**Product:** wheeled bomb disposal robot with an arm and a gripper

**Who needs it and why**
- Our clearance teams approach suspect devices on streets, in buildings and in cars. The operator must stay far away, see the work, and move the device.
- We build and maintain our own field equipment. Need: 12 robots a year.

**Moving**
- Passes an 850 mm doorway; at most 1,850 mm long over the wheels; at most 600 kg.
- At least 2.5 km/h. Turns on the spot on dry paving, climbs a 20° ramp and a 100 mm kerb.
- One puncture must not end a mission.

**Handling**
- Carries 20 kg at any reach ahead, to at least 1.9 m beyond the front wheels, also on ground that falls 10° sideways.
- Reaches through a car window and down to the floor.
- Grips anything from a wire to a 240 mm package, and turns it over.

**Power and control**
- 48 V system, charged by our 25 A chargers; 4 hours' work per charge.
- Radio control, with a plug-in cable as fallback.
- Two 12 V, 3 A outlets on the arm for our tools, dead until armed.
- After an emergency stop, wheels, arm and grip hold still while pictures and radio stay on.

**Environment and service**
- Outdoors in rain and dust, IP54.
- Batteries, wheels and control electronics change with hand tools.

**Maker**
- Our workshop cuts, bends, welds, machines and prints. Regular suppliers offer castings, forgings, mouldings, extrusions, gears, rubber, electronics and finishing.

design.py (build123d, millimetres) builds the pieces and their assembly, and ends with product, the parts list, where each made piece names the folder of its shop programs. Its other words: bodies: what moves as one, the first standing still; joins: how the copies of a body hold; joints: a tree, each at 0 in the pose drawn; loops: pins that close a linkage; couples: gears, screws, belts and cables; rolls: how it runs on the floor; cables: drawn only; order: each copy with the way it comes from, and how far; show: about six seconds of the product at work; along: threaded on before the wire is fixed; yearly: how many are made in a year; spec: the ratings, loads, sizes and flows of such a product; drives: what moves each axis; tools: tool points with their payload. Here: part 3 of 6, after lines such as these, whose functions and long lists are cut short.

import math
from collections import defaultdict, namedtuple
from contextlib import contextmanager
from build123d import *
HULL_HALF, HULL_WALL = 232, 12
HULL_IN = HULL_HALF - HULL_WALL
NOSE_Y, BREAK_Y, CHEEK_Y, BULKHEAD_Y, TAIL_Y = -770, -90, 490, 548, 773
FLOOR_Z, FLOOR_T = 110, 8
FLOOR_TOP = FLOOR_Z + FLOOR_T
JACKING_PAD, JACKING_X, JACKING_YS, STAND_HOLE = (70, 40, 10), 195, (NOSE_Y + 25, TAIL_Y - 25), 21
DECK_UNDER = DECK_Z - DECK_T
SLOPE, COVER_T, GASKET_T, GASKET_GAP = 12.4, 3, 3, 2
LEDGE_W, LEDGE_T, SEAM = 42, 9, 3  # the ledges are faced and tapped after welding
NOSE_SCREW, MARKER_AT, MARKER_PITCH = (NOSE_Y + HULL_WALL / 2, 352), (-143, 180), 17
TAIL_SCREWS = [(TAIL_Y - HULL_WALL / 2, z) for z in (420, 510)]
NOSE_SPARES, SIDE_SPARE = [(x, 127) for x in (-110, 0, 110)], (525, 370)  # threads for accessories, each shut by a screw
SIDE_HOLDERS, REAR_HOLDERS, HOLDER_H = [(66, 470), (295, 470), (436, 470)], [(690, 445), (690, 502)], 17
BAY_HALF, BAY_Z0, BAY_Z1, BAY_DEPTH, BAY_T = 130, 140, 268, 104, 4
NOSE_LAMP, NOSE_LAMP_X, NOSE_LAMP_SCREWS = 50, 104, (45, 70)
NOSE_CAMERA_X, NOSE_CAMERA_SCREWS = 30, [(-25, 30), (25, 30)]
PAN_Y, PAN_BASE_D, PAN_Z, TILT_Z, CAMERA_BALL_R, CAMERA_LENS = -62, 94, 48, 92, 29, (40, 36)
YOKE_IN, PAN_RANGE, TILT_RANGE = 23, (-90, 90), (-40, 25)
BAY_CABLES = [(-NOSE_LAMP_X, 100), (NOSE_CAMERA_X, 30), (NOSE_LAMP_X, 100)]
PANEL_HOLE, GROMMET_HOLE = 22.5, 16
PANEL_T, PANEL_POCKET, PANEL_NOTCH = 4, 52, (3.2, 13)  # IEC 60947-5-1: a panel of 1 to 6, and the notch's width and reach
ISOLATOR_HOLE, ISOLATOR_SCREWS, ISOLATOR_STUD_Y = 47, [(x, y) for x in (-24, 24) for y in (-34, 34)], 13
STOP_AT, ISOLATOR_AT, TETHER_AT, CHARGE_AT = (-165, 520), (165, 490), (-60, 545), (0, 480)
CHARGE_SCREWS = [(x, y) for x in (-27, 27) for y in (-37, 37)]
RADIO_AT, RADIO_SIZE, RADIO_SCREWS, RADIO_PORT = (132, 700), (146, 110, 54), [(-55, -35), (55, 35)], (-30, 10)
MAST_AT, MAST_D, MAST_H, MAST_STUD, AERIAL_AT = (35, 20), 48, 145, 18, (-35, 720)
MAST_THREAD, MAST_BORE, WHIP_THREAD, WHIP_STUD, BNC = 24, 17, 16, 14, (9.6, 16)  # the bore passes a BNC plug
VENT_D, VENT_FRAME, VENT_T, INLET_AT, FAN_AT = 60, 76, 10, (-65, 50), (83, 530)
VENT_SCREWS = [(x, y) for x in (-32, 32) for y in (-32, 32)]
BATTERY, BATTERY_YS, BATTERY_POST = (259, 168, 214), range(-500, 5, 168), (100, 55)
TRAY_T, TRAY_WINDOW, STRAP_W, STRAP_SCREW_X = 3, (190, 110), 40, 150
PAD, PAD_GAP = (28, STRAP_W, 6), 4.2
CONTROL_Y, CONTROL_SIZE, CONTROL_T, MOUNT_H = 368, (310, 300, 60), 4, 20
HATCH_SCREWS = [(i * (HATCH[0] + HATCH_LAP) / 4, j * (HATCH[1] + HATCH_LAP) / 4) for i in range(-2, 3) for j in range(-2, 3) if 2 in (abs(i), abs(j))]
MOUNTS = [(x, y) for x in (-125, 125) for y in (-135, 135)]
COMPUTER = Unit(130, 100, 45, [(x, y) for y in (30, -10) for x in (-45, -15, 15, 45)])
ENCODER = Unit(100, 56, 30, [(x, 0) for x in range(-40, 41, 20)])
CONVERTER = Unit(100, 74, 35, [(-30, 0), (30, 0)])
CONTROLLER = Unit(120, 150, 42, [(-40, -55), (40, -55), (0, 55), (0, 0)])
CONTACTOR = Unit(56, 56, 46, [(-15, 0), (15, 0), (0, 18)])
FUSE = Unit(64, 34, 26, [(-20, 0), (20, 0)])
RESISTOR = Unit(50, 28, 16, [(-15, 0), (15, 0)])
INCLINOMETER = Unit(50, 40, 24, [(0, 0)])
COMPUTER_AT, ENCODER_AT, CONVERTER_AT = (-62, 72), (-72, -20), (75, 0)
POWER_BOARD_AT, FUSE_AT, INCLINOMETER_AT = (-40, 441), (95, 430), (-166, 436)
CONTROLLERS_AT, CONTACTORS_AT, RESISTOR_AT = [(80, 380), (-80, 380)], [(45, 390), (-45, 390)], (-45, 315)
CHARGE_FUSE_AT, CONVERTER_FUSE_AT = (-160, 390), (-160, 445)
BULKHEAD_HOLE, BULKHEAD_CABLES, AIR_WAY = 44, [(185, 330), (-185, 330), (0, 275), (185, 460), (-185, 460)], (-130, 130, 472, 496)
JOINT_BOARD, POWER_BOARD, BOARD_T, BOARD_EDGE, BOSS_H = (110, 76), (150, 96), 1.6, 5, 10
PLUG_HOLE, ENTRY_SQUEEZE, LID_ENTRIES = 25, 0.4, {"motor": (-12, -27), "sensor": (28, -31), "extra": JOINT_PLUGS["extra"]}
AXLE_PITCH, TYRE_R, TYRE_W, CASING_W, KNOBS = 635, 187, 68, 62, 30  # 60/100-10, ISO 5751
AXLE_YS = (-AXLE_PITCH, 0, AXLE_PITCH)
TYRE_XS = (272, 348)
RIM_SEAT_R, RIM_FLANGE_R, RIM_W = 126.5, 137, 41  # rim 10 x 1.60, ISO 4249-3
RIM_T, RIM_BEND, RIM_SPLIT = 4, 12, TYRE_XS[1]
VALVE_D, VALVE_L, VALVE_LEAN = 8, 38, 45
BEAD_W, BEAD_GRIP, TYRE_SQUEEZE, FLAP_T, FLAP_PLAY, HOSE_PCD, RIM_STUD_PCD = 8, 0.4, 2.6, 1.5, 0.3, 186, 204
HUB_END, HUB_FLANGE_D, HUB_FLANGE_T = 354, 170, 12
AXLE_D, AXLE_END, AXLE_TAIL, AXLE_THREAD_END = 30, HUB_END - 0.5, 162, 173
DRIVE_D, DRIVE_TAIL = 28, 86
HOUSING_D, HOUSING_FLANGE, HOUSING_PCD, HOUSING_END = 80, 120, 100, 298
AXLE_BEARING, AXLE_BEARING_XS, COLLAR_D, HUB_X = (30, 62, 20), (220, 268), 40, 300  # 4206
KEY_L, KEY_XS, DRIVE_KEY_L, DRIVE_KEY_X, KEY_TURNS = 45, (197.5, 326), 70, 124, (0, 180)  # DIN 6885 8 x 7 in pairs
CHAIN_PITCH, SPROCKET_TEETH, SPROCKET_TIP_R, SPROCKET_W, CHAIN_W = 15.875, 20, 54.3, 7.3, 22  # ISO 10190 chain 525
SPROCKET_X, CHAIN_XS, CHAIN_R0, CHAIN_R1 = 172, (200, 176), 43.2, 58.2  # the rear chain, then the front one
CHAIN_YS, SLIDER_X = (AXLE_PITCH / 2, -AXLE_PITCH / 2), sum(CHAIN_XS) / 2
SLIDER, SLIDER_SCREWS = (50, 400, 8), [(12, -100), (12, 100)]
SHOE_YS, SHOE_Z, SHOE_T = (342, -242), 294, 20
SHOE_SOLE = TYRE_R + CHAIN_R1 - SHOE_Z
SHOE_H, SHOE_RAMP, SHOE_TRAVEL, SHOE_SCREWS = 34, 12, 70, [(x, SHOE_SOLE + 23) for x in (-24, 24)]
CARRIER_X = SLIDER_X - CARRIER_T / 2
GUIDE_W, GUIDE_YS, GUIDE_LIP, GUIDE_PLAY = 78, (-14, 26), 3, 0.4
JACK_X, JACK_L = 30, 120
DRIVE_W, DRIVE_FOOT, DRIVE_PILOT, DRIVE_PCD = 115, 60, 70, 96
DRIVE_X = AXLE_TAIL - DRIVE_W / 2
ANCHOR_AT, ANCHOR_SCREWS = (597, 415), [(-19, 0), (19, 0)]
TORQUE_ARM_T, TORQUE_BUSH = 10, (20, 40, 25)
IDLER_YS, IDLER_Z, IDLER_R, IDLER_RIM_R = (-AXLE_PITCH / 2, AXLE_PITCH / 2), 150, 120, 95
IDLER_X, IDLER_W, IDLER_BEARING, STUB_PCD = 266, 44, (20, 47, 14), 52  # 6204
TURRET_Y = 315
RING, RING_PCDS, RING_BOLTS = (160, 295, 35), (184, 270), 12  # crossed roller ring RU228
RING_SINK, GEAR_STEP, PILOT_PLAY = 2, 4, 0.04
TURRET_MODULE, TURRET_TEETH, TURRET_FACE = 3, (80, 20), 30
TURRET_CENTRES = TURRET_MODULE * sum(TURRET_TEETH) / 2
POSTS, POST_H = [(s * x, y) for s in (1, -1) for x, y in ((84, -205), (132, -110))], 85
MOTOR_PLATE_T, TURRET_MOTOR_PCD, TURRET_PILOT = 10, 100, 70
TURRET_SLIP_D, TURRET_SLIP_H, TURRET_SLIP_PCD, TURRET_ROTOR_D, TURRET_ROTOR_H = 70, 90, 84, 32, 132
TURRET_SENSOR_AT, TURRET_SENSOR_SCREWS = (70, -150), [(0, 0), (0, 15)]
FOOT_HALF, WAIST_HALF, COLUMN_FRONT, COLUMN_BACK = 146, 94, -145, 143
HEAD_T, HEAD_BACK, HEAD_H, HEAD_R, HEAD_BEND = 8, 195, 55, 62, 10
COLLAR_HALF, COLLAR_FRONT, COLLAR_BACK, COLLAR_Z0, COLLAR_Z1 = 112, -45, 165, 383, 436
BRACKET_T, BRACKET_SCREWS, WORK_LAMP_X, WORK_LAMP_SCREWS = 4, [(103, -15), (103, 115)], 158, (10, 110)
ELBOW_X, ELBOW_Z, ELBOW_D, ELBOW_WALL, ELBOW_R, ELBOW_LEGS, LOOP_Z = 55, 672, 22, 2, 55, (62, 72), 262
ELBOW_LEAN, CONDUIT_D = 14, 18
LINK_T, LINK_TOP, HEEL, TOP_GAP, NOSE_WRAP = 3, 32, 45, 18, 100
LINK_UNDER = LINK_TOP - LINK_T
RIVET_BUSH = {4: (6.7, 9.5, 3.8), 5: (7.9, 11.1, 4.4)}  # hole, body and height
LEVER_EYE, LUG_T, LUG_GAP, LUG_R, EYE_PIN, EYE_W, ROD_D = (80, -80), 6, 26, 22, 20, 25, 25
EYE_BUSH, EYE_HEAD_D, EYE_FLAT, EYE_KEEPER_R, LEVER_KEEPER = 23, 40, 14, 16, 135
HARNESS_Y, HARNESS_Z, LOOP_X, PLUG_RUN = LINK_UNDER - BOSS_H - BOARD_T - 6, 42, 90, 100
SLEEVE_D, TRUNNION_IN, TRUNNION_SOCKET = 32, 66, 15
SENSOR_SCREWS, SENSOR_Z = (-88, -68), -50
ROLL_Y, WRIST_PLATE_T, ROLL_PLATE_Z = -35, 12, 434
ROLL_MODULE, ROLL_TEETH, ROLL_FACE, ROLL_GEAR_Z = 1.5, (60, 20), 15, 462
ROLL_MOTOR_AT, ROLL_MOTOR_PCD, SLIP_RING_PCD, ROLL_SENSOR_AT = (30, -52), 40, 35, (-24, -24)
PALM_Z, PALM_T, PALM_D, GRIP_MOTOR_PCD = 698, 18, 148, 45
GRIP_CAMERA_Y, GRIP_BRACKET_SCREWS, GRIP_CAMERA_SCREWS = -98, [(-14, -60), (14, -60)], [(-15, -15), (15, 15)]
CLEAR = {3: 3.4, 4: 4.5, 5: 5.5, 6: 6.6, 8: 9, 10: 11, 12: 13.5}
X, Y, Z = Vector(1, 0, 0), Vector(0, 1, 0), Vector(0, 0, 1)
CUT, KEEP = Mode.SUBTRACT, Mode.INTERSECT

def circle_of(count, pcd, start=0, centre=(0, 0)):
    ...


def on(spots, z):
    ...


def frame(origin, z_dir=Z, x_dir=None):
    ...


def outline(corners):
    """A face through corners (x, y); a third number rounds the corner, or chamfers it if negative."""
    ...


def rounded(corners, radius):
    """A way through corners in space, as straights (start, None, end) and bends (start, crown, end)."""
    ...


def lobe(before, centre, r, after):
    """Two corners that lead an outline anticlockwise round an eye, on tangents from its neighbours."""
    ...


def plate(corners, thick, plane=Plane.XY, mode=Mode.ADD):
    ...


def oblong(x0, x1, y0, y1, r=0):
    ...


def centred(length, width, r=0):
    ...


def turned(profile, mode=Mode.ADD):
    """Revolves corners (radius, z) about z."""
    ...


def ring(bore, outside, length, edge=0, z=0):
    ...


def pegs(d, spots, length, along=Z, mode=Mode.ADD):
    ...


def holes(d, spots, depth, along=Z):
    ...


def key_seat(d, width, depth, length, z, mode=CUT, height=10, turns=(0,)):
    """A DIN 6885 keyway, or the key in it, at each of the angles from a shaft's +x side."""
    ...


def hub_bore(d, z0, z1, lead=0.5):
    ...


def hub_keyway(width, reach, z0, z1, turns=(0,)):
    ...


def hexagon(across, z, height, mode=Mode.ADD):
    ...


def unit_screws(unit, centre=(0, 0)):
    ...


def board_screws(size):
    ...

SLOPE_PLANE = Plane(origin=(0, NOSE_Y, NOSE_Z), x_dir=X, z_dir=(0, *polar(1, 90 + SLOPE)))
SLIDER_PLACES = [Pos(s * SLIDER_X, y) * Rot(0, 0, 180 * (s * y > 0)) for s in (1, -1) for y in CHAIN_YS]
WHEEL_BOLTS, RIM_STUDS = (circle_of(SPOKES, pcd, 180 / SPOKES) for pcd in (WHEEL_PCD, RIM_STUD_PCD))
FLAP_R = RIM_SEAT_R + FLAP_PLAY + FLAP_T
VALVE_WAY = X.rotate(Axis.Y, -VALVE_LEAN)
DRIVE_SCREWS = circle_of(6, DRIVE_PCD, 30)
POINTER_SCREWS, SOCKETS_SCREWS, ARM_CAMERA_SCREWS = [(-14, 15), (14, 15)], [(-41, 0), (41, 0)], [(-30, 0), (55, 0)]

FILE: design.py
# ---------------------------------------------------------------- standard parts
def make_cap_screw(d, length):
    head, socket = {3: (5.5, 2.5), 4: (7, 3), 5: (8.5, 4), 6: (10, 5), 8: (13, 6), 10: (16, 8)}[d]
    with BuildPart() as part:
        turned([(0, -length), (d / 2, -length), (d / 2, 0), (head / 2, 0), (head / 2, d), (0, d)])
        hexagon(socket, d / 2, d, CUT)
    return part.part


def make_button_screw(d, length):
    head, socket = {4: (7.6, 2.5), 5: (9.5, 3), 6: (10.5, 4), 8: (14, 5), 10: (17.5, 6)}[d]
    with BuildPart() as part:
        turned([(0, -length), (d / 2, -length), (d / 2, 0), (head / 2, 0), (head / 2, 0.15 * d), (0.42 * d, 0.55 * d), (0, 0.55 * d)])
        hexagon(socket, 0.15 * d, d, CUT)
    return part.part


def make_sunk_screw(d, length):
    with BuildPart() as part:
        turned([(0, -length), (d / 2, -length), (d / 2, -0.62 * d), (1.12 * d, 0), (0, 0)])
        hexagon({4: 2.5, 5: 3, 6: 4, 8: 5, 10: 6}[d], -0.45 * d, d, CUT)
    return part.part


def make_hex_bolt(d, length, across, head):
    with BuildPart() as part:
        pegs(d, [(0, 0)], length, -Z)
        hexagon(across, 0, head)
    return part.part


def make_set_screw(d, length):
    with BuildPart() as part:
        turned([(0, -length), (d / 2, -length, -0.75), (d / 2, 0), (0, 0)])
        hexagon(d / 2, -0.4 * d, d, CUT)
    return part.part


def make_nut(d, across, height):
    with BuildPart() as part:
        hexagon(across, 0, height)
        holes(d, [(0, 0)], height)
    return part.part


def make_ring(bore, outside, width, z=0):
    with BuildPart() as part:
        ring(bore, outside, width, z=z)
    return part.part


def make_race(bearing, outer):
    bore, outside, width = bearing
    between = bore + 0.36 * (outside - bore)
    with BuildPart() as part:
        if outer:
            land = outside / 2 - min(4, (outside - bore) / 6)
            turned([(between / 2 + 0.02, 0.5), (land, 0.5), (land, 0), (outside / 2, 0), (outside / 2, width), (land, width), (land, width - 0.5), (between / 2 + 0.02, width - 0.5)])
            chamfer(part.edges().filter_by(GeomType.CIRCLE).group_by(SortBy.RADIUS)[-1], 0.6)
        else:
            turned([(bore / 2, 0, -0.6), (between / 2, 0), (between / 2, width), (bore / 2, width, -0.6)])
    return part.part


def make_locknut(d, outside, width):
    with BuildPart() as part:
        ring(d, outside, width)
        with PolarLocations(outside / 2, 4):
            Box(4, 5, 2 * width, mode=CUT)
    return part.part


def make_e_clip(groove, outside, thick):
    with BuildPart() as part:
        ring(groove, outside, thick)
        plate([(0, -0.42 * groove), (outside, -0.6 * groove), (outside, 0.6 * groove), (0, 0.42 * groove)], thick, mode=CUT)
    return part.part


def make_key(length):
    with BuildPart() as part:
        key_seat(0, 7.97, 0, length - 0.2, 0, Mode.ADD, 7)
    return part.part


def make_nylon_nut(d, across, height, collar):
    with BuildPart() as part:
        hexagon(across, 0, height)
        pegs(0.87 * across, [(0, 0, height)], collar)
        holes(d, [(0, 0)], height + collar)
    return part.part


def make_stud():
    with BuildPart() as part:
        pegs(6, [(0, 0)], 18)
    return part.part


def make_rivet_bush(d):
    """Its origin lies in the sheet's outer face, where the spigot is riveted flush."""
    hole, body, height = RIVET_BUSH[d]
    with BuildPart() as part:
        turned([(d / 2, 0.1), (hole / 2 + 0.04, 0.1), (hole / 2 + 0.04, LINK_T), (body / 2, LINK_T), (body / 2, LINK_T + height), (d / 2, LINK_T + height)])
    return part.part


def make_grease_nipple():
    with BuildPart() as part:
        turned([(0, -6), (3, -6), (3, 4), (2.2, 6), (3.2, 8), (2, 10), (0, 10)])
        hexagon(7, 0, 3)
    return part.part


def make_breather():
    with BuildPart() as part:
        pegs(12, [(0, 0)], 12, -Z)
        hexagon(16, 0, 6)
    return part.part


def make_cable_clip():
    """Its origin lies on the cable, which runs along z."""
    reach = LINK_UNDER - HARNESS_Y
    with BuildPart() as part:
        plate([(-7.5, -7.5, 7.5), (7.5, -7.5, 7.5), (7.5, reach - 2), (11, reach - 2), (11, reach), (-11, reach), (-11, reach - 2), (-7.5, reach - 2)], 12, Plane.XY.offset(-6))
        holes(10.5, [(0, 0, -6)], 12)
    return part.part


def make_cable_holder():
    """Its cable runs along x."""
    with BuildPart() as part:
        plate([(-8, 0), (8, 0), (8, HOLDER_H + 8, 8), (-8, HOLDER_H + 8, 8)], 12, Plane.YZ.offset(-6))
        holes(10.5, [(-6, 0, HOLDER_H)], 12, X)
        holes(5, [(0, 0)], 10)
    return part.part


def make_pillar(height):
    with BuildPart() as part:
        hexagon(5.5, 0, height)
        pegs(3, [(0, 0)], 6, -Z)
        holes(3, [(0, 0, height)], 7, -Z)
    return part.part


def make_grommet(hole, wall, cables, sealing=False):
    nose = 1.025 * hole / 2
    r, barb = (nose + ENTRY_SQUEEZE, nose + 0.7) if sealing else (nose, nose + 1)
    with BuildPart() as part:
        turned([(0, -1.5), (nose, -1.5), (barb, 0), (r, 0), (r, wall), (r + 1.5, wall), (r + 1.5, wall + 1.5, -0.5), (0, wall + 1.5)])
        for x, y, d in cables:
            holes(d, [(x, y, -1.5)], wall + 3)
    return part.part


def make_tube_plug(bore):
    with BuildPart() as part:
        turned([(0, -12), (bore / 2 + 0.04, -12, -1), (bore / 2 + 0.04, 0), (bore / 2 + 2, 0), (bore / 2 + 2, 3, 2), (0, 3)])
    return part.part


def make_rubber_mount():
    with BuildPart() as part:
        pegs(25, [(0, 0)], MOUNT_H)
        pegs(6, [(0, 0)], FLOOR_T, -Z)
        holes(6, [(0, 0, MOUNT_H)], 8, -Z)
    return part.part


# ---------------------------------------------------------------- bought running gear and drives
def make_tyre():
    half, side, bead = TYRE_W / 2, CASING_W / 2, RIM_W / 2
    wall = [(RIM_SEAT_R - BEAD_GRIP, bead - BEAD_W), (RIM_SEAT_R - BEAD_GRIP, bead, RIM_T), (RIM_FLANGE_R + 1, bead), (152, side), (TYRE_R - 11, side, 16)]
    lining = [(TYRE_R - 17, side - BEAD_W, -10)]
    mirrored = lambda corners: [(r, -z, *rest) for r, z, *rest in corners[::-1]]
    shoulder = [(TYRE_R - 15, 13), (TYRE_R - 1.5, 13), (TYRE_R - 5, 27), (TYRE_R - 13, half), (TYRE_R - 25, half), (TYRE_R - 25, side - 3)]
    with BuildPart() as part:
        turned(wall + [(TYRE_R - 8, 0)] + mirrored(wall) + mirrored(lining) + lining)
        knobs = [(oblong(TYRE_R - 14, TYRE_R - 0.2, -9, 9), 0), (shoulder, 0.5), (mirrored(shoulder), 0.5)]
        for corners, stagger in knobs:
            knob = extrude(Plane.XZ * outline(corners), 9.5, both=True, mode=Mode.PRIVATE)
            with PolarLocations(0, KNOBS, stagger * 360 / KNOBS):
                add(knob)
    return part.part


def make_tube_valve():
    with BuildPart() as part:
        turned([(0, 0), (VALVE_D / 2, 0), (VALVE_D / 2, VALVE_L, 2), (0, VALVE_L)])
    return part.part


def make_valve_hose():
    """A valve on the disc, with the hose that leads to the inner tyre's tube."""
    drop, r = TYRE_XS[0] - RIM_SPLIT - RIM_T, VALVE_D / 2
    with BuildPart() as part:
        with BuildLine(Plane.XZ) as path:
            FilletPolyline((0, 0), (0, drop), (RIM_SEAT_R + 4 - HOSE_PCD / 2, drop), radius=14)
        sweep(Face(Wire.make_circle(r)), path.wire())
        turned([(0, 0), (r + 2, 0), (r + 2, 4), (r, 6), (r, 16), (0, 16)])
    return part.part


def make_idler_tyre():
    with BuildPart() as part:
        turned([(IDLER_RIM_R - TYRE_SQUEEZE, -2), (IDLER_R, -2, 12), (IDLER_R, IDLER_W + 2, 12), (IDLER_RIM_R - TYRE_SQUEEZE, IDLER_W + 2)])
    return part.part

def make_sprocket(chain_xs):
    """Its hub takes the keys' whole length."""
    with BuildPart() as part:
        for x in chain_xs:
            with BuildSketch(Plane.XY.offset(x)):
                Circle(SPROCKET_TIP_R)
                with PolarLocations(CHAIN_PITCH / 2 / math.sin(math.pi / SPROCKET_TEETH) + 5, SPROCKET_TEETH):
                    SlotCenterToCenter(10, 10.4, mode=CUT)
            extrude(amount=SPROCKET_W / 2, both=True)
        turned([(0, SPROCKET_X), (28, SPROCKET_X), (28, HULL_IN - 2), (21, HULL_IN - 2), (21, HULL_IN), (0, HULL_IN)])
        hub_bore(AXLE_D + 0.04, SPROCKET_X, HULL_IN)
        hub_keyway(8, 18.3, SPROCKET_X, HULL_IN, KEY_TURNS)
    return part.part


def make_chain(span):
    loop = lambda r: oblong(-r, r, -r - span / 2, r + span / 2, r)
    with BuildPart() as part:
        plate(loop(CHAIN_R1), CHAIN_W, Plane.XY.offset(-CHAIN_W / 2))
        plate(loop(CHAIN_R0), CHAIN_W, Plane.XY.offset(-CHAIN_W / 2), CUT)
        plate(loop(SPROCKET_TIP_R + 0.05), SPROCKET_W + 0.6, Plane.XY.offset(-SPROCKET_W / 2 - 0.3), CUT)
    return part.part


drive_threads = lambda s: [(s * DRIVE_W / 2, y, z) for z, y in DRIVE_SCREWS]


def make_drive_unit():
    """Bevel box with a flange on each side, planetary stage, motor, brake and encoder, one above the other."""
    with BuildPart() as part:
        plate([(-68, -DRIVE_FOOT), (68, -DRIVE_FOOT), (68, 80, -14), (-68, 80, -14)], DRIVE_W, Plane.YZ.offset(-DRIVE_W / 2))
        turned([(0, 80), (48, 80), (48, 135), (57, 135), (57, 150), (55, 150), (55, 310), (46, 310), (46, 355, -3), (28, 355), (28, 380, -3), (0, 380)])
        pegs(DRIVE_PILOT, [(-DRIVE_W / 2 - 2, 0, 0)], DRIVE_W + 4, X)
        holes(45.1, [(-DRIVE_W / 2 - 2, 0, 0)], DRIVE_W + 4, X)
        holes(55.1, [(-30.05, 0, 0)], 60.1, X)
        for s in (1, -1):
            holes(8, drive_threads(s), 20, X * -s)
    return part.part


def make_drive_output():
    with BuildPart() as part:
        ring(DRIVE_D, 45, DRIVE_W, z=-DRIVE_W / 2)
        ring(40, 55, 60, z=-30)
        hub_keyway(8, DRIVE_D / 2 + 3.3, -DRIVE_W / 2, DRIVE_W / 2, KEY_TURNS)
    return part.part


def make_slewing_ring(outer):
    bore, outside, width = RING
    with BuildPart() as part:
        ring(*((228.05, outside) if outer else (bore, 228)), width, 1)
        holes(CLEAR[10], circle_of(RING_BOLTS, RING_PCDS[outer], 15 * outer), width)
        if outer:
            holes(17.5, circle_of(RING_BOLTS, RING_PCDS[1], 15), 11)
    return part.part


def gearmotor_body(d, motor_d, gear_l, motor_l, pilot, shaft, pcd, thread):
    """Planetary head, motor, then brake and encoder, behind a face at z = 0."""
    r, end = motor_d / 2, -gear_l - motor_l
    turned([(shaft / 2 + 0.03, 3), (pilot / 2, 3, -0.5), (pilot / 2, 0), (d / 2, 0), (d / 2, -gear_l), (r, -gear_l), (r, end + 0.3 * motor_l), (r - 3, end + 0.3 * motor_l), (r - 3, end, -2),
            (0, end), (0, -20), (shaft / 2 + 0.03, -20)])
    holes(thread, circle_of(4, pcd, 45), 2.5 * thread + 2, -Z)


def make_gearmotor(d, motor_d, gear_l, motor_l, *face):
    with BuildPart() as part:
        gearmotor_body(d, motor_d, gear_l, motor_l, *face)
        holes(12, [(0, 0, -gear_l - motor_l)], 5)  # socket
    return part.part


def make_motor_shaft(d, shoulder, length, key, thread):
    with BuildPart() as part:
        turned([(0, -19.9), (d / 2 + 2, -19.9), (d / 2 + 2, shoulder), (d / 2 - 0.01, shoulder), (d / 2 - 0.01, length, -0.5), (0, length)])
        key_seat(d, key[0] - 0.04, key[2], length - shoulder - 3.5, (shoulder + length) / 2, Mode.ADD, key[1])
        holes(thread, [(0, 0, length)], 3 * thread, -Z)
    return part.part


GRIP_SCREW_L, GRIP_MOTOR_LS, GRIP_PLUG, GRIP_PLUG_AT = 100, (52, 56), (13, 20, 9), (17, 4)


def make_grip_motor():
    """With its Micro-Fit 3.0 plug in the side-entry socket that lies on its end."""
    with BuildPart() as part:
        gearmotor_body(56, 52, *GRIP_MOTOR_LS, 31.9, 16, GRIP_MOTOR_PCD, 5)
        plate(centred(*GRIP_PLUG[:2]), GRIP_PLUG[2], Plane(origin=(*GRIP_PLUG_AT, -sum(GRIP_MOTOR_LS) - GRIP_PLUG[2])))
    return part.part


def make_grip_screw():
    with BuildPart() as part:
        turned([(0, -19.9), (8, -19.9), (8, GRIP_SCREW_L, -1), (0, GRIP_SCREW_L)])
        holes(8, [(0, 0, GRIP_SCREW_L)], 18, -Z)
    return part.part


Barrel = namedtuple("Barrel", "outside bore back front")
LONG_BARREL, SHORT_BARREL, BARREL_END, GLAND, OVERRUN = Barrel(60, 50, 34, 470), Barrel(54, 45, -85, 255), 6, 20, 1


def cylinder_body(barrel, motor_d, motor_at, motor_end):
    """The block with pump, valves and tank, the barrel, and the motor beside it, along x."""
    tube_d, bore, back, front = barrel
    reach, angle = math.hypot(*motor_at), math.degrees(math.atan2(motor_at[1], motor_at[0]))
    r = motor_d / 2 + 1.5
    extrude(Plane.YZ.offset(back) * Rot(0, 0, angle) * outline(oblong(-r, reach + r, -r, r, r)), 40, dir=X)
    pegs(tube_d, [(back, 0, 0)], front - back, X)
    pegs(motor_d, [(back, *motor_at)], motor_end - 35 - back, X)
    pegs(motor_d - 8, [(back, *motor_at)], motor_end - back, X)
    holes(ROD_D + 0.1, [(front - GLAND, 0, 0)], GLAND, X)
    holes(bore, [(back + BARREL_END, 0, 0)], front - GLAND - back - BARREL_END, X)


LONG_MOTOR, SHORT_MOTOR, PRESSURE_SOCKET = (220, 51, -41), (105, 50, -36), (94, 44, 0)


def make_long_cylinder():
    with BuildPart() as part:
        cylinder_body(LONG_BARREL, 68, LONG_MOTOR[1:], LONG_MOTOR[0])
        pegs(12, [PRESSURE_SOCKET], 24, -X)
        plate([(-20, -20, 20), (35, -20), (35, 20), (-20, 20, 20)], EYE_W, Plane.XY.offset(-EYE_W / 2))
        holes(EYE_BUSH, [(0, 0, -EYE_W / 2)], EYE_W)
    return part.part


def make_short_cylinder():
    arm = TRUNNION_IN - 0.5
    with BuildPart() as part:
        pegs(SLEEVE_D, [(0, 0, -arm)], 2 * arm)
        cylinder_body(SHORT_BARREL, 54, SHORT_MOTOR[1:], SHORT_MOTOR[0])
        for s in (1, -1):
            holes(EYE_PIN, [(0, 0, s * arm)], TRUNNION_SOCKET, Z * -s)
            holes(8, [(0, 0, s * arm)], TRUNNION_SOCKET + 18, Z * -s)
    return part.part


def make_cylinder_rod(barrel, pivot, foot, eye, limits):
    """Rod, piston and stop tube end the stroke just beyond the joint's range, so that the cylinder is the joint's stop."""
    shut, drawn = sorted((Vector(*pivot) + Vector(*eye).rotate(Axis.Z, angle) - Vector(*foot)).length for angle in limits)
    length, neck = round(shut - OVERRUN - barrel.back - BARREL_END, 1), round(drawn + OVERRUN - barrel.front + GLAND, 1)
    with BuildPart() as part:
        pegs(ROD_D, [(-24, 0, 0)], length - 24, -X)
        pegs(barrel.bore - 0.1, [(-neck, 0, 0)], length - neck, -X)
        plate([(-26, -15), *lobe((-26, -15), (0, 0), 18, (-26, 15)), (-26, 15)], EYE_W + 0.4, Plane.XY.offset(-EYE_W / 2 - 0.2))
        holes(EYE_BUSH, [(0, 0, -EYE_W)], 2 * EYE_W)
    return part.part


# ---------------------------------------------------------------- bought electrics
def make_battery():
    with BuildPart() as part:
        plate(centred(*BATTERY[:2], 8), BATTERY[2])
        chamfer(part.faces().sort_by(Axis.Z)[0].edges(), 3)
        pegs(18, [(s * BATTERY_POST[0], BATTERY_POST[1], BATTERY[2]) for s in (1, -1)], 8)
    return part.part


def make_unit(unit):
    """A housing with a mounting foot at each end, and its sockets on top."""
    with BuildPart() as part:
        plate(centred(unit.length, unit.width, 5), unit.height)
        plate(centred(unit.length + 26, min(unit.width - 12, 40), 3), 3)
        holes(CLEAR[4], unit_screws(unit), 3)
        pegs(12, on(unit.terminals, unit.height), 5)
    return part.part


def panel_body(behind):
    pegs(22, [(0, 0)], behind, -Z)  # M22 x 1.5


def make_stop_button():
    """Its contact block clips on behind the nut"""
    notch, reach = PANEL_NOTCH
    with BuildPart() as part:
        turned([(0, 0), (16, 0), (16, 10), (10, 10), (10, 18), (20, 18), (20, 30, 7), (0, 30)])
        panel_body(12)
        plate(oblong(0.2 - notch / 2, notch / 2 - 0.2, 0, reach - 0.2, 1.2), 2, Plane.XY.offset(-2))
        pegs(20, [(0, 0)], 45, -Z)
    return part.part


def make_isolator():
    with BuildPart() as part:
        plate(centred(64, 84, 6), 12)
        pegs(44, [(0, 0, 12)], 8)
        plate(centred(12, 58, 4), 36)
        pegs(ISOLATOR_HOLE - 1, [(0, 0)], 28, -Z)
        pegs(10, [(0, s * ISOLATOR_STUD_Y) for s in (1, -1)], 45, -Z)
        holes(CLEAR[4], ISOLATOR_SCREWS, 12)
    return part.part


def make_socket():
    with BuildPart() as part:
        turned([(0, 0), (15, 0), (15, 3), (12, 3), (12, 8, -1), (0, 8)])
        panel_body(24)
    return part.part


def make_gland():
    with BuildPart() as part:
        hexagon(27, 0, 6)
        turned([(0, 6), (13, 6), (13, 22, 4), (0, 22)])
        panel_body(14)
        holes(13, [(0, 0, -14)], 36)
        holes(CONDUIT_D, [(0, 0, 6)], 16)
    return part.part


ELBOW_PLACE = Pos(ELBOW_X, HEAD_BACK - HEAD_T, ELBOW_Z) * Rot(0, -ELBOW_LEAN, 0)
in_elbow = lambda down: (ELBOW_PLACE * Pos(0, ELBOW_LEGS[0] + ELBOW_R, -down)).position
LOOP_WAY, LOOP_R = [Vector(ELBOW_X, COLUMN_BACK + 6, LOOP_Z), Vector(ELBOW_X, COLUMN_BACK + 95, LOOP_Z), in_elbow(385) - X * 25, in_elbow(270)], 70


def make_conduit():
    with BuildPart() as part:
        with BuildLine() as line:
            for first, crown, last in rounded([*LOOP_WAY, in_elbow(ELBOW_R + ELBOW_LEGS[1] - 20)], LOOP_R):
                Line(first, last) if crown is None else ThreePointArc(first, crown, last)
        path = line.wire()
        mouth = Plane(origin=path @ 0, z_dir=path % 0)
        sweep(mouth * Face(Wire.make_circle(CONDUIT_D / 2), [Wire.make_circle(6.5)]), path)
        rib = Solid.make_cylinder(CONDUIT_D / 2 + 1.5, 5).cut(Solid.make_cylinder(CONDUIT_D / 2 - 1, 5))
        add([frame(path @ (s / path.length), path % (s / path.length)) * rib for s in range(22, int(path.length) - 28, 11)])
    return part.part


def make_charge_socket():
    with BuildPart() as part:
        plate(centred(68, 88, 5), 3)
        plate([(-29, 3), (29, 3), (29, 16), (-29, 30, 5)], 56, Plane.YZ.offset(-28))
        pegs(38, [(0, 0)], 25, -Z)
        holes(CLEAR[4], CHARGE_SCREWS, 3)
    return part.part


def make_vent(behind):
    """A louvre over a filter mat; the fan, if it has one, lies in the spigot."""
    with BuildPart() as part:
        plate(centred(VENT_FRAME, VENT_FRAME, 5), VENT_T)
        for y in range(-22, 23, 11):
            plate(centred(54, 8, 2), VENT_T, Plane(origin=(0, y, 0)), CUT)
        ring(VENT_D - 4, VENT_D - 1, behind, z=-behind)
        holes(CLEAR[4], VENT_SCREWS, VENT_T)
    return part.part


def make_marker_lamp():
    with BuildPart() as part:
        plate(centred(14, 3 * MARKER_PITCH + 2, 4), 2)
        pegs(12, [(0, k * MARKER_PITCH) for k in (-1, 0, 1)], 7)
    return part.part


def make_pilot_lamp():
    with BuildPart() as part:
        turned([(0, -22), (GROMMET_HOLE / 2 - 0.1, -22), (GROMMET_HOLE / 2 - 0.1, 0), (12, 0), (12, 3), (10, 3), (10, 16, 6), (0, 16)])
    return part.part


def make_radio():
    with BuildPart() as part:
        plate(centred(*RADIO_SIZE[:2], 5), RADIO_SIZE[2])
        holes(5, RADIO_SCREWS, 12)
        holes(MAST_THREAD, [(*MAST_AT, RADIO_SIZE[2])], MAST_STUD + 3, -Z)
        pegs(BNC[0], [(*MAST_AT, RADIO_SIZE[2] + BNC[1])], BNC[1] + MAST_STUD + 3, -Z)  # the BNC socket stands clear of the port
        pegs(18, [RADIO_PORT], 10, -Z)
    return part.part


def make_whip():
    with BuildPart() as part:
        turned([(0, -WHIP_STUD), (WHIP_THREAD / 2, -WHIP_STUD), (WHIP_THREAD / 2, 0), (MAST_D / 2, 0), (MAST_D / 2, 22, 4), (0, 22)])
        pegs(BNC[0], [(0, 0, -WHIP_STUD)], BNC[1], -Z)  # BNC socket
    return part.part


def make_whip_rod():
    with BuildPart() as part:
        turned([(0, 0), (6, 0), (6, 25), (4, 30), (4, 310), (5.5, 312), (5.5, 330, 3), (0, 330)])
    return part.part


def make_aerial():
    with BuildPart() as part:
        turned([(0, 0), (16, 0), (16, 20), (9, 50), (6.5, 200), (6.5, 455, 4), (0, 455)])
        panel_body(14)
    return part.part


def make_nose_lamp():
    """Its origin is the middle of its top, in the plane of the bay's mouth."""
    with BuildPart() as part:
        plate(oblong(-NOSE_LAMP / 2, NOSE_LAMP / 2, -NOSE_LAMP, 0, 7), 110, Plane.XZ.offset(-84))
        plate(oblong(-20, 20, -45, -5, 5), 2, Plane.XZ.offset(24), CUT)
        holes(5, [(0, y, 0) for y in NOSE_LAMP_SCREWS], 12, -Z)
    return part.part


def make_nose_camera():
    """The base with the pan drive; its origin is the foot of its back, and the camera looks toward -y."""
    with BuildPart() as part:
        pegs(PAN_BASE_D, [(0, PAN_Y, 4)], PAN_Z - 4)
        plate(oblong(-35, 35, -40, 0), 34, Plane.XY.offset(12))
        holes(30.1, [(0, PAN_Y, PAN_Z)], 20, -Z)
        holes(40.1, [(0, PAN_Y, PAN_Z - 4.95)], 25.1, -Z)
        holes(5, [(x, 0, z) for x, z in NOSE_CAMERA_SCREWS], 12, -Y)
    return part.part


def make_camera_yoke():
    """Its origin is the point where the pan and tilt axes cross."""
    foot = PAN_Z - TILT_Z
    with BuildPart() as part:
        turned([(0, foot - 30), (20, foot - 30), (20, foot - 5), (15, foot - 5), (15, foot + 0.5), (35, foot + 0.5), (35, foot + 4, -1), (0, foot + 4)])
        for x in (YOKE_IN, -YOKE_IN - 7):
            plate([(-14, foot + 4), (14, foot + 4), (14, 14, 14), (-14, 14, 14)], 7, Plane.YZ.offset(x))
        holes(12.1, [(-YOKE_IN - 5, 0, 0)], 2 * YOKE_IN + 10, X)
    return part.part


def make_camera_head():
    lens, reach = CAMERA_LENS
    with BuildPart() as part:
        Sphere(CAMERA_BALL_R, rotation=(0, 0, 90))
        Box(2 * YOKE_IN - 0.2, 3 * CAMERA_BALL_R, 3 * CAMERA_BALL_R, mode=KEEP)
        pegs(12, [(-YOKE_IN - 4.5, 0, 0)], 2 * YOKE_IN + 9, X)
        pegs(lens, [(0, 0)], reach, -Y)
        holes(lens - 10, [(0, -reach)], 5, Y)
    return part.part


def make_column_camera():
    with BuildPart() as part:
        plate(centred(42.4, 42.4, 2), 32, Plane.XY.offset(-32))
        turned([(0, 0), (15, 0), (15, 5), (11, 5), (9, 3), (0, 3)])
    return part.part


def make_work_lamp():
    with BuildPart() as part:
        plate(oblong(-26, 26, -48, 0, 8), COLLAR_BACK - COLLAR_FRONT, Plane.XZ.offset(-COLLAR_BACK))
        holes(38, [(0, COLLAR_FRONT, -24)], 3, Y)
        holes(5, [(0, y, 0) for y in WORK_LAMP_SCREWS], 12, -Z)
    return part.part


def make_horn():
    """Its origin is the hole of its mounting tab; it sounds toward +z."""
    with BuildPart() as part:
        turned([(0, 16), (28, 16, 8), (28, 55), (40, 92, 60), (56, 112), (56, 116), (51, 116), (35, 94), (24, 62), (12, 62), (12, 95, 8), (0, 95)])
        plate([(-14, -14, 12), (14, -14, 12), (14, 18), (-14, 18)], 6, Plane.YZ.offset(-3))
        holes(CLEAR[8], [(-3, 0, 0)], 6, X)
    return part.part


def make_arm_camera():
    with BuildPart() as part:
        plate(oblong(-37, 62, -18, 18, 5), 4)
        plate([(-12, 4), (38, 4), (14, 42), (-12, 42)], 22, Plane.XZ.offset(-11))
        pegs(60, [(-42, 0, 66)], 84, X)
        holes(48, [(42, 0, 66)], 6, -X)
        holes(CLEAR[5], ARM_CAMERA_SCREWS, 4)
    return part.part


def make_grip_camera():
    """Camera with a lamp on its side; the lens stands through the bracket at z = 0."""
    with BuildPart() as part:
        plate(centred(42, 42, 4), 46, Plane.XY.offset(-46))
        turned([(0, 0), (15, 0), (15, 32, -1), (11, 32), (11, 29), (0, 29)])
        pegs(18, [(0, 26, -2)], 76, -Z)
        holes(3, GRIP_CAMERA_SCREWS, 8, -Z)
    return part.part


def make_pointer():
    with BuildPart() as part:
        plate(oblong(-22, 22, -8, 21, 3), 3)
        pegs(19, [(-33, 0, 11)], 66, X)
        holes(CLEAR[4], POINTER_SCREWS, 3)
    return part.part


def make_tool_sockets():
    with BuildPart() as part:
        plate(centred(95, 35, 2), 3)
        pegs(18, [(-22, 0), (22, 0)], 16)
        holes(12, [(-22, 0, 8), (22, 0, 8)], 8)
        holes(CLEAR[4], SOCKETS_SCREWS, 3)
    return part.part


def make_angle_sensor():
    """Read head; its origin is the pivot that it measures."""
    foot = LINK_UNDER - BOSS_H
    with BuildPart() as part:
        plate([(-95, foot), (-95, foot - 3), (-58, foot - 3), (-58, -32, 4), (-22, -32), (-22, -22), (-38, -22), (-38, foot)], 18, Plane.XY.offset(-9))
        holes(CLEAR[3], [(x, foot, 0) for x in SENSOR_SCREWS], 3, -Y)
    return part.part


def make_magnet_arc(link):
    with BuildPart() as part:
        revolve(Rot(0, 0, 210) * (Plane.XZ * outline(oblong(link.boss / 2 + 0.05, 30.3, -5, 5))), Axis.Z, 145)
    return part.part


def make_turret_sensor():
    with BuildPart() as part:
        plate([(-8, 0), (42, 0), (42, 42), (24, 42), (24, 3), (-8, 3)], 16, Plane.YZ.offset(-8))
        holes(CLEAR[3], TURRET_SENSOR_SCREWS, 3)
    return part.part


def make_roll_sensor():
    with BuildPart() as part:
        pegs(8, [(0, 0)], 45, -Z)
        hexagon(13, ROLL_PLATE_Z - ROLL_GEAR_Z - 3, 4)
    return part.part


def make_slip_ring():
    with BuildPart() as part:
        turned([(0, -38), (11, -38), (11, -3), (22, -3), (22, 0), (8.05, 0), (8.05, -20), (0, -20)])
        holes(CLEAR[4], circle_of(3, SLIP_RING_PCD, 10), 3, -Z)
    return part.part


def make_turret_slip_ring():
    bore, flange = TURRET_ROTOR_D / 2 + 0.05, TURRET_SLIP_PCD / 2 + 6
    with BuildPart() as part:
        turned([(0, 0), (flange, 0), (flange, 4), (TURRET_SLIP_D / 2, 4), (TURRET_SLIP_D / 2, TURRET_SLIP_H, -1), (bore, TURRET_SLIP_H), (bore, 70.1), (bore + 6, 70.1), (bore + 6, 9.9), (0, 9.9)])
        holes(CLEAR[4], circle_of(4, TURRET_SLIP_PCD, 45), 4)
    return part.part


def make_turret_slip_rotor():
    r = TURRET_ROTOR_D / 2
    with BuildPart() as part:
        turned([(0, 10), (r + 6, 10), (r + 6, 70), (r, 70), (r, TURRET_ROTOR_H, -1.5), (0, TURRET_ROTOR_H)])
    return part.part


# ---------------------------------------------------------------- where the copies go, in the order of assembly
# Every screw without a locking nut goes in with sealing threadlocker.
PLACES, BODIES = defaultdict(list), defaultdict(list)
JOINS, JOINTS, COUPLES, LOOPS, DRIVES, BENCHES = [], [], [], [], [], [[]]


def copies(piece, body, *places):
    names = [f"{piece}-{len(PLACES[piece]) + k + 1}" for k in range(len(places))]
    PLACES[piece] += places
    BODIES[body] += names
    return names


def point(place, spot=(0, 0, 0)):
    return (place * Pos(*spot)).position


def way(place, direction=Z):
    return point(place, direction) - point(place)


def put(names, *moves, **words):
    """One step; the moves lead from the fitted place outward."""
    if len(moves) == 1:
        words |= {"from": moves[0].normalized(), "travel": moves[0].length}
    elif moves:
        words["path"] = moves
    BENCHES[-1].append({"put": names, **words})


def join(kind, first, *others):
    JOINS.extend([first, other, kind] for other in others)


def fit(piece, body, place, *moves, weld=(), press=(), glue=(), **words):
    """Puts one copy in; the moves are in its own coordinates."""
    name, = copies(piece, body, place)
    put([name], *[way(place, move) for move in moves], **words)
    for kind, others in (("weld", weld), ("press", press), ("glue", glue)):
        join(kind, name, *others)
    return name


def screws(size, body, place, spots, head=Z, then=()):
    """Screws whose heads bear on the spots and face that way."""
    names = copies(size, body, *[place * frame(spot, head) for spot in spots])
    put(names, way(place, head) * (int(size.rpartition("x")[2]) + 2), *then)
    return names


@contextmanager
def bench(name, *moves):
    """What is built aside and then goes in as one."""
    BENCHES.append([])
    yield
    steps = BENCHES.pop()
    BENCHES[-1].append({"group": name, "steps": steps})
    put(["@" + name], *moves)


def hinge(name, parent, child, place, **words):
    JOINTS.append({"name": name, "type": "hinge", "on": parent, "moves": child, "at": point(place), "axis": way(place), **words})


def bearing(kind, inner_body, outer_body, place, move):
    rings = copies(f"{kind} inner ring", inner_body, place) + copies(f"{kind} outer ring", outer_body, place)
    put(rings, way(place, move))
    return rings


def bearing_pair(kind, inner_body, outer_body, place, zs, width):
    """Two bearings from opposite ends, with the spacer between their inner rings."""
    first = bearing(f"{kind} bearing", inner_body, outer_body, place * Pos(0, 0, zs[0]), Z * -35)
    fit(f"{kind} race spacer", inner_body, place * Pos(0, 0, zs[0] + width), Z * 70)
    return first, bearing(f"{kind} bearing", inner_body, outer_body, place * Pos(0, 0, zs[1]), Z * 40)


def boxed(piece, unit, body, place):
    fit(piece, body, place, Z * 80)
    put(copies("Cap screw M4x8", body, *[place * Pos(*spot, 3) for spot in unit_screws(unit)]), way(place) * 80)


def rivet_bushes(d, body, sheet, place, spots, inward):
    names = copies(f"Rivet bush M{d}", body, *[place * frame(spot, inward) for spot in spots])
    put(names, way(place, inward) * 9)
    join("press", sheet, *names)  # serrated and riveted over


def panel_part(piece, body, place, wall):
    name = fit(piece, body, place, Z * 60)
    fit("Panel nut", body, place * Pos(0, 0, -wall - 5), Z * -70)
    return name


def cable_holder(body, outside, wall, screw):
    """A holder inside the wall, screwed from its outer face."""
    place = outside * Pos(0, 0, -wall) * FLIP
    fit("Cable holder", body, place, Z * 30)
    screws(screw, body, outside, [(0, 0, 0)])
    return place


def board(piece, size, body, face, post, **held):
    """A board on four posts that stand on the face."""
    for spot in board_screws(size):
        fit(post, body, face * Pos(*spot), Z * 12, **held)
    fit(piece, body, face * Pos(0, 0, BOSS_H), Z * 20)
    screws("Cap screw M3x6", body, face, on(board_screws(size), BOSS_H + BOARD_T))


WORLD, FLIP = Location(), Rot(180, 0, 0)
sideways = lambda x: frame((x, 0, 0), X, Y)
across = lambda y: frame((0, y, 0), -Y, X)
tensioner = lambda s, y: frame((0, y, SHOE_Z), X * s, Y * s)
SIDES = ((1, "left"), (-1, "right"))

# The hull is TIG welded. Its ledges are then faced, the holes for the deck and the covers are drilled from jigs, and it is painted.
BAY = Pos(0, NOSE_Y + HULL_WALL, BAY_Z0)
floor = fit("Hull floor", "hull", Pos(0, 0, FLOOR_Z))
walls = [fit("Hull side", "hull", sideways(x), Z * s * 40, weld=[floor]) for s, x in ((1, HULL_IN), (-1, -HULL_HALF))]
with bench("nose", Y * -160):
    nose = fit("Nose plate", "hull", across(NOSE_Y + HULL_WALL), weld=[floor, *walls])
    bay = fit("Nose bay", "hull", BAY, Y * 40, weld=[nose])
    for s, x in ((1, BAY_HALF), (-1, -BAY_HALF - BAY_T)):
        fit("Bay end", "hull", BAY * sideways(x), Z * s * 40, weld=[nose, bay])
tail = fit("Tail plate", "hull", across(TAIL_Y), Z * -40, weld=[floor, *walls])
bulkhead = fit("Bulkhead", "hull", across(BULKHEAD_Y + HULL_WALL), Y * 500, weld=[floor, *walls])
fit("Cover rail", "hull", SLOPE_PLANE.offset(-HULL_WALL).location, Z * 40, weld=[nose, *walls])
for y, end_plate in zip(JACKING_YS, (nose, tail)):
    for wall, (s, _) in zip(walls, SIDES):
        fit("Jacking pad", "hull", Pos(s * JACKING_X, y, FLOOR_Z - JACKING_PAD[2]), Z * -40, weld=[floor, end_plate, wall])
for wall, (s, _) in zip(walls, SIDES):
    screws("Button screw M5x25", "hull", sideways(s * HULL_HALF), [NOSE_SCREW, *TAIL_SCREWS], Z * s)
    screws("Button screw M5x12", "hull", sideways(s * HULL_HALF), [SIDE_SPARE], Z * s)
    fit("Deck ledge", "hull", Pos(0, 0, DECK_UNDER - LEDGE_T / 2) * Rot(0, 90 - 90 * s, 0) * Pos(0, 0, -LEDGE_T / 2), Z * s * 110, weld=[wall])
    for y in SHOE_YS:
        fit("Carrier guide", "hull", tensioner(s, y), Z * -50, Y * 320, weld=[wall])
battery_tray = fit("Battery tray", "hull", Pos(0, 0, FLOOR_TOP), Z * 450, weld=[floor])

# Nose bay and tail
screws("Button screw M5x12", "hull", across(NOSE_Y), NOSE_SPARES)
for x, z in BAY_CABLES:
    fit("Grommet", "hull", BAY * frame((x, BAY_DEPTH, z), Y), Z * 15, press=[bay])
for x, z in BULKHEAD_CABLES:
    fit("Bulkhead grommet", "hull", frame((x, BULKHEAD_Y, z), Y), Z * 20, press=[bulkhead])
INLET = BAY * across(BAY_DEPTH) * Pos(*INLET_AT)
fit("Inlet filter", "hull", INLET, Z * 130)
screws("Button screw M4x16", "hull", INLET, on(VENT_SCREWS, VENT_T))
fit("Marker lamp", "hull", across(NOSE_Y) * Pos(*MARKER_AT), Z * 20, glue=[nose])
NOSE_CAMERA = BAY * Pos(NOSE_CAMERA_X, BAY_DEPTH, 0)
GIMBAL = NOSE_CAMERA * Pos(0, PAN_Y, TILT_Z)
camera = copies("Nose camera", "hull", NOSE_CAMERA) + copies("Nose camera yoke", "camera yoke", GIMBAL) + copies("Nose camera head", "camera head", GIMBAL)
put(camera, Y * -140)
hinge("camera pan", "hull", "camera yoke", GIMBAL, range=PAN_RANGE)
hinge("camera tilt", "camera yoke", "camera head", GIMBAL * frame((0, 0, 0), -X), range=TILT_RANGE)
DRIVES += [{"joint": joint, "by": camera[k:k + 2], "rated": 0.2, "peak": 0.3, "speed": 60, "brake": False} for k, joint in enumerate(("camera pan", "camera tilt"))]
screws("Cap screw M5x12", "hull", BAY, [(NOSE_CAMERA_X + x, BAY_DEPTH + BAY_T, z) for x, z in NOSE_CAMERA_SCREWS], Y)
for s, _ in SIDES:
    lamp = BAY * Pos(s * NOSE_LAMP_X, 0, BAY_Z1 - BAY_Z0)
    fit("Nose lamp", "hull", lamp, Y * -120)
    screws("Cap screw M5x12", "hull", lamp, [(0, y, BAY_T) for y in NOSE_LAMP_SCREWS])
outside_tail = lambda at: frame((at[0], TAIL_Y, at[1]), Y, -X)
inside_tail = lambda at: across(TAIL_Y - HULL_WALL) * Pos(*at)
for piece, at in (("Stop button", STOP_AT), ("Tether socket", TETHER_AT)):
    panel_part(piece, "hull", outside_tail(at), PANEL_T)
fit("Isolator", "hull", outside_tail(ISOLATOR_AT), Z * 60)
screws("Button screw M4x20", "hull", outside_tail(ISOLATOR_AT), on(ISOLATOR_SCREWS, 12))
fit("Charge socket", "hull", outside_tail(CHARGE_AT), Z * 40)
screws("Button screw M4x12", "hull", outside_tail(CHARGE_AT), on(CHARGE_SCREWS, 3))
fit("Vent fan", "hull", outside_tail(FAN_AT), Z * 45)
screws("Button screw M4x20", "hull", outside_tail(FAN_AT), on(VENT_SCREWS, VENT_T))
boxed("Precharge resistor", RESISTOR, "hull", inside_tail(RESISTOR_AT))
for piece, at in (("Charge fuse", CHARGE_FUSE_AT), ("Converter fuse", CONVERTER_FUSE_AT)):
    boxed(piece, FUSE, "hull", inside_tail(at))
for at in CONTACTORS_AT:
    boxed("Contactor", CONTACTOR, "hull", inside_tail(at))

# Axles, drive units and chains
axle_frame = lambda s, y, z=TYRE_R: frame((0, y, z), X * s, Z)
WHEELS = [(f"{side} {row} wheel", axle_frame(s, y), row) for s, side in SIDES for row, y in zip(("front", "middle", "rear"), AXLE_YS)]
SPROCKETS, sprockets = {"front": "Sprocket", "middle": "Twin sprocket", "rear": "Drive sprocket"}, {}
for wheel, axis, row in WHEELS:
    hinge(wheel, "hull", wheel, axis * Pos(0, 0, HULL_HALF))
    sprockets[wheel] = fit(SPROCKETS[row], wheel, axis, X * 420)
    with bench(f"{wheel} cartridge", way(axis) * 160):
        housing = fit("Axle housing", "hull", axis, glue=[walls[way(axis).X < 0]])  # flange sealant; the screws hold it
        pairs = bearing_pair("Axle", wheel, "hull", axis, AXLE_BEARING_XS, AXLE_BEARING[2])
        fit("Axle seal", "hull", axis * Pos(0, 0, HOUSING_END - 8), Z * 20, press=[housing])
        axle = fit("Drive axle" if row == "rear" else "Axle", wheel, axis, Z * 220, press=[inner for inner, _ in pairs])
        join("press", housing, *[outer for _, outer in pairs])
        for x in KEY_XS:
            for turn in KEY_TURNS:
                fit("Axle key", wheel, axis * Rot(0, 0, turn) * Pos(AXLE_D / 2 - 4, 0, x), X * 15)
    screws("Cap screw M8x20", "hull", axis, on(circle_of(4, HOUSING_PCD, 45), HULL_HALF + 10))
    fit("Axle locknut", wheel, axis * Pos(0, 0, SPROCKET_X - 7), Z * ((DRIVE_TAIL if row == "rear" else AXLE_TAIL) - 2 - SPROCKET_X), X * 420)
    for turn in KEY_TURNS * (row == "rear"):
        seat = axis * Rot(0, 0, turn) * Pos(DRIVE_D / 2 - 4, 0, DRIVE_KEY_X)
        put(copies("Drive key", wheel, seat), way(seat, X) * 10, Y * 30, Z * 480)
for s, side in SIDES:
    rear, unit = f"{side} rear wheel", Pos(s * DRIVE_X, AXLE_PITCH, TYRE_R)
    for chain, (driver, follower) in enumerate(((rear, f"{side} middle wheel"), (f"{side} middle wheel", f"{side} front wheel"))):
        slider = Pos(0, 0, FLOOR_TOP) * SLIDER_PLACES[2 * (s < 0) + chain]
        put(copies("Chain slider", "hull", slider), X * -s * 40 + Z * 5, Z * 420)
        screws("Sunk screw M5x16", "hull", slider, on(SLIDER_SCREWS, SLIDER[2]), then=[X * -s * 40, Z * 420])
        belt = fit("Short chain", "hull", axle_frame(s, CHAIN_YS[chain]) * Pos(0, 0, CHAIN_XS[chain]), in_place="opened")
        COUPLES.append({"follows": follower, "drive": driver, "between": [sprockets[follower], sprockets[driver]], "belt": belt})
        bolt = tensioner(s, SHOE_YS[chain])
        shoe = bolt * frame((0, 0, CHAIN_XS[chain]), Z if chain else -Z, X if chain else -X) * Pos(0, 0, -SHOE_T / 2)
        screws("Button screw M10x70", "hull", bolt, [(0, 0, HULL_HALF)])
        with bench(f"{follower} shoe", X * -s * 60):
            fit("Shoe carrier", "hull", bolt * Pos(0, 0, CARRIER_X))
            fit("Chain shoe", "hull", shoe, Z * -20)
            put(copies("Washer M8", "hull", *[shoe * Pos(*spot, -1.6) for spot in SHOE_SCREWS]), way(shoe) * -10)
            screws("Button screw M8x30", "hull", shoe, on(SHOE_SCREWS, -1.6), -Z)
        fit("Washer M10", "hull", bolt * Pos(0, 0, CARRIER_X - 2), Z * -70)
        fit("Locking nut M10", "hull", bolt * Pos(0, 0, CARRIER_X - 2) * FLIP, Z * 70)
        put(copies("Nut M8", "hull", *[bolt * frame((x, GUIDE_YS[1], SLIDER_X), Y) for x in (JACK_X, -JACK_X)]), Z * 100)
        put(copies("Jack screw M8x120", "hull", *[bolt * frame((x, SHOE_SOLE + SHOE_H + JACK_L, SLIDER_X), Y) for x in (JACK_X, -JACK_X)]), Z * 52, X * -s * 40, Z * 260)
    for spots, along in ((SIDE_HOLDERS, Y), (REAR_HOLDERS, Z)):
        for spot in spots:
            cable_holder("hull", frame((s * HULL_HALF, *spot), X * s, along), HULL_WALL, "Button screw M5x20")
    arm, anchor = frame((s * (AXLE_TAIL + TORQUE_ARM_T / 2) - TORQUE_ARM_T / 2, AXLE_PITCH, TYRE_R), X, Z), frame((0, *ANCHOR_AT), X * s, Y)
    with bench(f"{side} drive", X * -s * (AXLE_TAIL + TORQUE_ARM_T - DRIVE_TAIL + 2), Z * 480):
        put(motor := copies("Drive unit", "hull", unit) + copies("Drive unit output", rear, axle_frame(s, AXLE_PITCH) * Pos(0, 0, DRIVE_X)))
        stay = fit("Torque arm", "hull", arm, Z * s * 20)
        fit("Torque bush", "hull", anchor * Pos(0, 0, AXLE_TAIL), Z * 20, press=[stay])
        screws("Cap screw M8x25", "hull", axle_frame(s, AXLE_PITCH), on(DRIVE_SCREWS, AXLE_TAIL + TORQUE_ARM_T))
        fit("Torque anchor", "hull", anchor, Z * 40)
        fit("Eye pin clip", "hull", anchor * Pos(0, 0, AXLE_TAIL - 2.3), X * -30)
    screws("Button screw M8x25", "hull", anchor, on(ANCHOR_SCREWS, HULL_HALF))  # tightened last, where the bush has set the anchor
    DRIVES.append({"joint": rear, "by": motor, "rated": 300, "peak": 420, "speed": 257, "brake": True})

# Small wheels
for s, side in SIDES:
    for row, y, turn in zip(("front", "rear"), IDLER_YS, (15, 35)):
        idler, axis = f"{side} {row} idler", axle_frame(s, y, IDLER_Z)
        wheel_place, cap_x = axis * Pos(0, 0, IDLER_X) * Rot(0, 0, turn), IDLER_X + IDLER_W
        hinge(idler, "hull", idler, wheel_place)
        fit("Idler stub", "hull", axis, Z * 30, glue=[walls[s < 0]])  # flange sealant; the screws hold it
        screws("Cap screw M8x20", "hull", axis, on(circle_of(4, STUB_PCD, 45), HULL_HALF + 10))
        with bench(idler, way(axis) * 70):
            centre = fit("Idler wheel", idler, wheel_place)
            fit("Idler tyre", idler, wheel_place, Z * 60, press=[centre])
            pairs = bearing_pair("Idler", "hull", idler, wheel_place, (0, IDLER_W - IDLER_BEARING[2]), IDLER_BEARING[2])
            join("press", centre, *[outer for _, outer in pairs])
        fit("Idler cap", "hull", axis * Pos(0, 0, cap_x), Z * 20)
        screws("Sunk screw M8x20", "hull", axis, [(0, 0, cap_x + 7)])

# Twin wheels: the rim's halves clamp two tyres and the ring between them, and their own studs keep them shut off the hub.
TYRES = []

for wheel, axis, row in WHEELS:
    fit("Wheel hub", wheel, axis, Z * 70)
    fit("Hub cap", wheel, axis * Pos(0, 0, HUB_END), Z * 20)
    screws("Hub bolt M12x30", wheel, axis, [(0, 0, HUB_END + 8)])
    disc = axis * Pos(0, 0, RIM_SPLIT + RIM_T)
    with bench(wheel, way(axis) * 160):
        deep_rim = fit("Inner rim", wheel, axis * Pos(0, 0, RIM_SPLIT - RIM_T) * FLIP)
        inner_tyre = fit("Tyre", wheel, axis * Pos(0, 0, TYRE_XS[0]), Z * 130, press=[deep_rim])
        fit("Bead ring", wheel, axis * Pos(0, 0, sum(TYRE_XS) / 2), Z * 70)
        outer_tyre = fit("Tyre", wheel, axis * Pos(0, 0, TYRE_XS[1]), Z * 60)
        flap = fit("Rim flap", wheel, axis * Pos(0, 0, RIM_SPLIT), Z * 60)
        stud_places = [disc * Pos(*spot) * FLIP for spot in RIM_STUDS]
        with bench(f"{wheel} rim", way(axis) * 60):
            rim = fit("Outer rim", wheel, disc, press=[outer_tyre])
            join("press", rim, *(studs := copies("Rim stud", wheel, *stud_places)))
            put(studs, way(axis) * 50)
        put(copies("Locking nut M6", wheel, *[place * Pos(0, 0, 2 * RIM_T) for place in stud_places]), way(axis) * -110)
        fit("Tube valve", wheel, axis * frame((-FLAP_R, 0, RIM_SPLIT), VALVE_WAY), Z * 20, press=[flap])  # it comes with the tube
        fit("Long valve hose", wheel, disc * Pos(HOSE_PCD / 2, 0), press=[rim], in_place="threaded")
    screws("Button screw M10x20", wheel, disc, WHEEL_BOLTS)
    TYRES.append([wheel, outer_tyre, inner_tyre])

# Controllers and batteries. The control module stands on a hatch in the floor, and comes out downward with it.
HATCH_TOP = Pos(0, CONTROL_Y, FLOOR_Z - GASKET_GAP)
CONTROL = HATCH_TOP * Pos(0, 0, MOUNT_H)
for at in CONTROLLERS_AT:
    boxed("Traction controller", CONTROLLER, "hull", across(BULKHEAD_Y) * Pos(*at))
with bench("control module", Z * -100):
    hatch = fit("Hatch", "hull", HATCH_TOP * Pos(0, 0, -FLOOR_T))
    fit("Hatch gasket", "hull", HATCH_TOP, Z * 10, glue=[hatch])
    put(copies("Rubber mount", "hull", *[HATCH_TOP * Pos(*spot) for spot in MOUNTS]), Z * 20)
    fit("Control tray", "hull", CONTROL, Z * 20)
    screws("Cap screw M6x10", "hull", CONTROL, on(MOUNTS, CONTROL_T))
    for piece, unit, at in (("Computer", COMPUTER, COMPUTER_AT), ("Video encoder", ENCODER, ENCODER_AT), ("Converter", CONVERTER, CONVERTER_AT)):
        boxed(piece, unit, "hull", CONTROL * Pos(*at, CONTROL_T))
screws("Sunk screw M5x16", "hull", HATCH_TOP, on(HATCH_SCREWS, -FLOOR_T), -Z)
for s, y in ((-1, BATTERY_YS[0]), (1, BATTERY_YS[-1])):
    for x in (-80, 80):
        fit("Battery pad", "hull", frame((x, y + s * (BATTERY[1] / 2 + PAD_GAP), FLOOR_TOP + 21), Y * -s, Z), X * 420, glue=[battery_tray])
BATTERIES = [Pos(0, y, FLOOR_TOP + TRAY_T) * Rot(0, 0, 180 * k) for k, y in enumerate(BATTERY_YS)]
for place in BATTERIES:
    fit("Battery", "hull", place, Z * 420)
    for turn in (0, 180):
        clamp = place * Pos(0, 0, -TRAY_T) * Rot(0, 0, turn)
        pad = fit("Battery pad", "hull", clamp * Pos(BATTERY[0] / 2 - 19, 0, TRAY_T + BATTERY[2]), Z * 420)
        fit("Battery strap", "hull", clamp, Z * 420, glue=[pad])
        screws("Cap screw M6x10", "hull", clamp, [(STRAP_SCREW_X, 0, TRAY_T)])
on_beam = lambda at: across(BREAK_Y) * Pos(*at)
with bench("cross beam", Z * 140):
    fit("Cross beam", "hull", across(BREAK_Y + HULL_WALL))
    board("Power board", POWER_BOARD, "hull", on_beam(POWER_BOARD_AT), "Board pillar")
    boxed("Main fuse", FUSE, "hull", on_beam(FUSE_AT))
    boxed("Inclinometer", INCLINOMETER, "hull", on_beam(INCLINOMETER_AT))

# Deck with the slewing ring and its drive
DECK = Pos(0, TURRET_Y, DECK_UNDER)
GEAR_Z, MOTOR_PLATE_Z = RING_SINK - RING[2] - GEAR_STEP - TURRET_FACE, -POST_H - MOTOR_PLATE_T
TURRET_MOTOR = DECK * Pos(0, -TURRET_CENTRES, MOTOR_PLATE_Z)
TURRET_SLIP = DECK * Pos(0, 0, -POST_H)
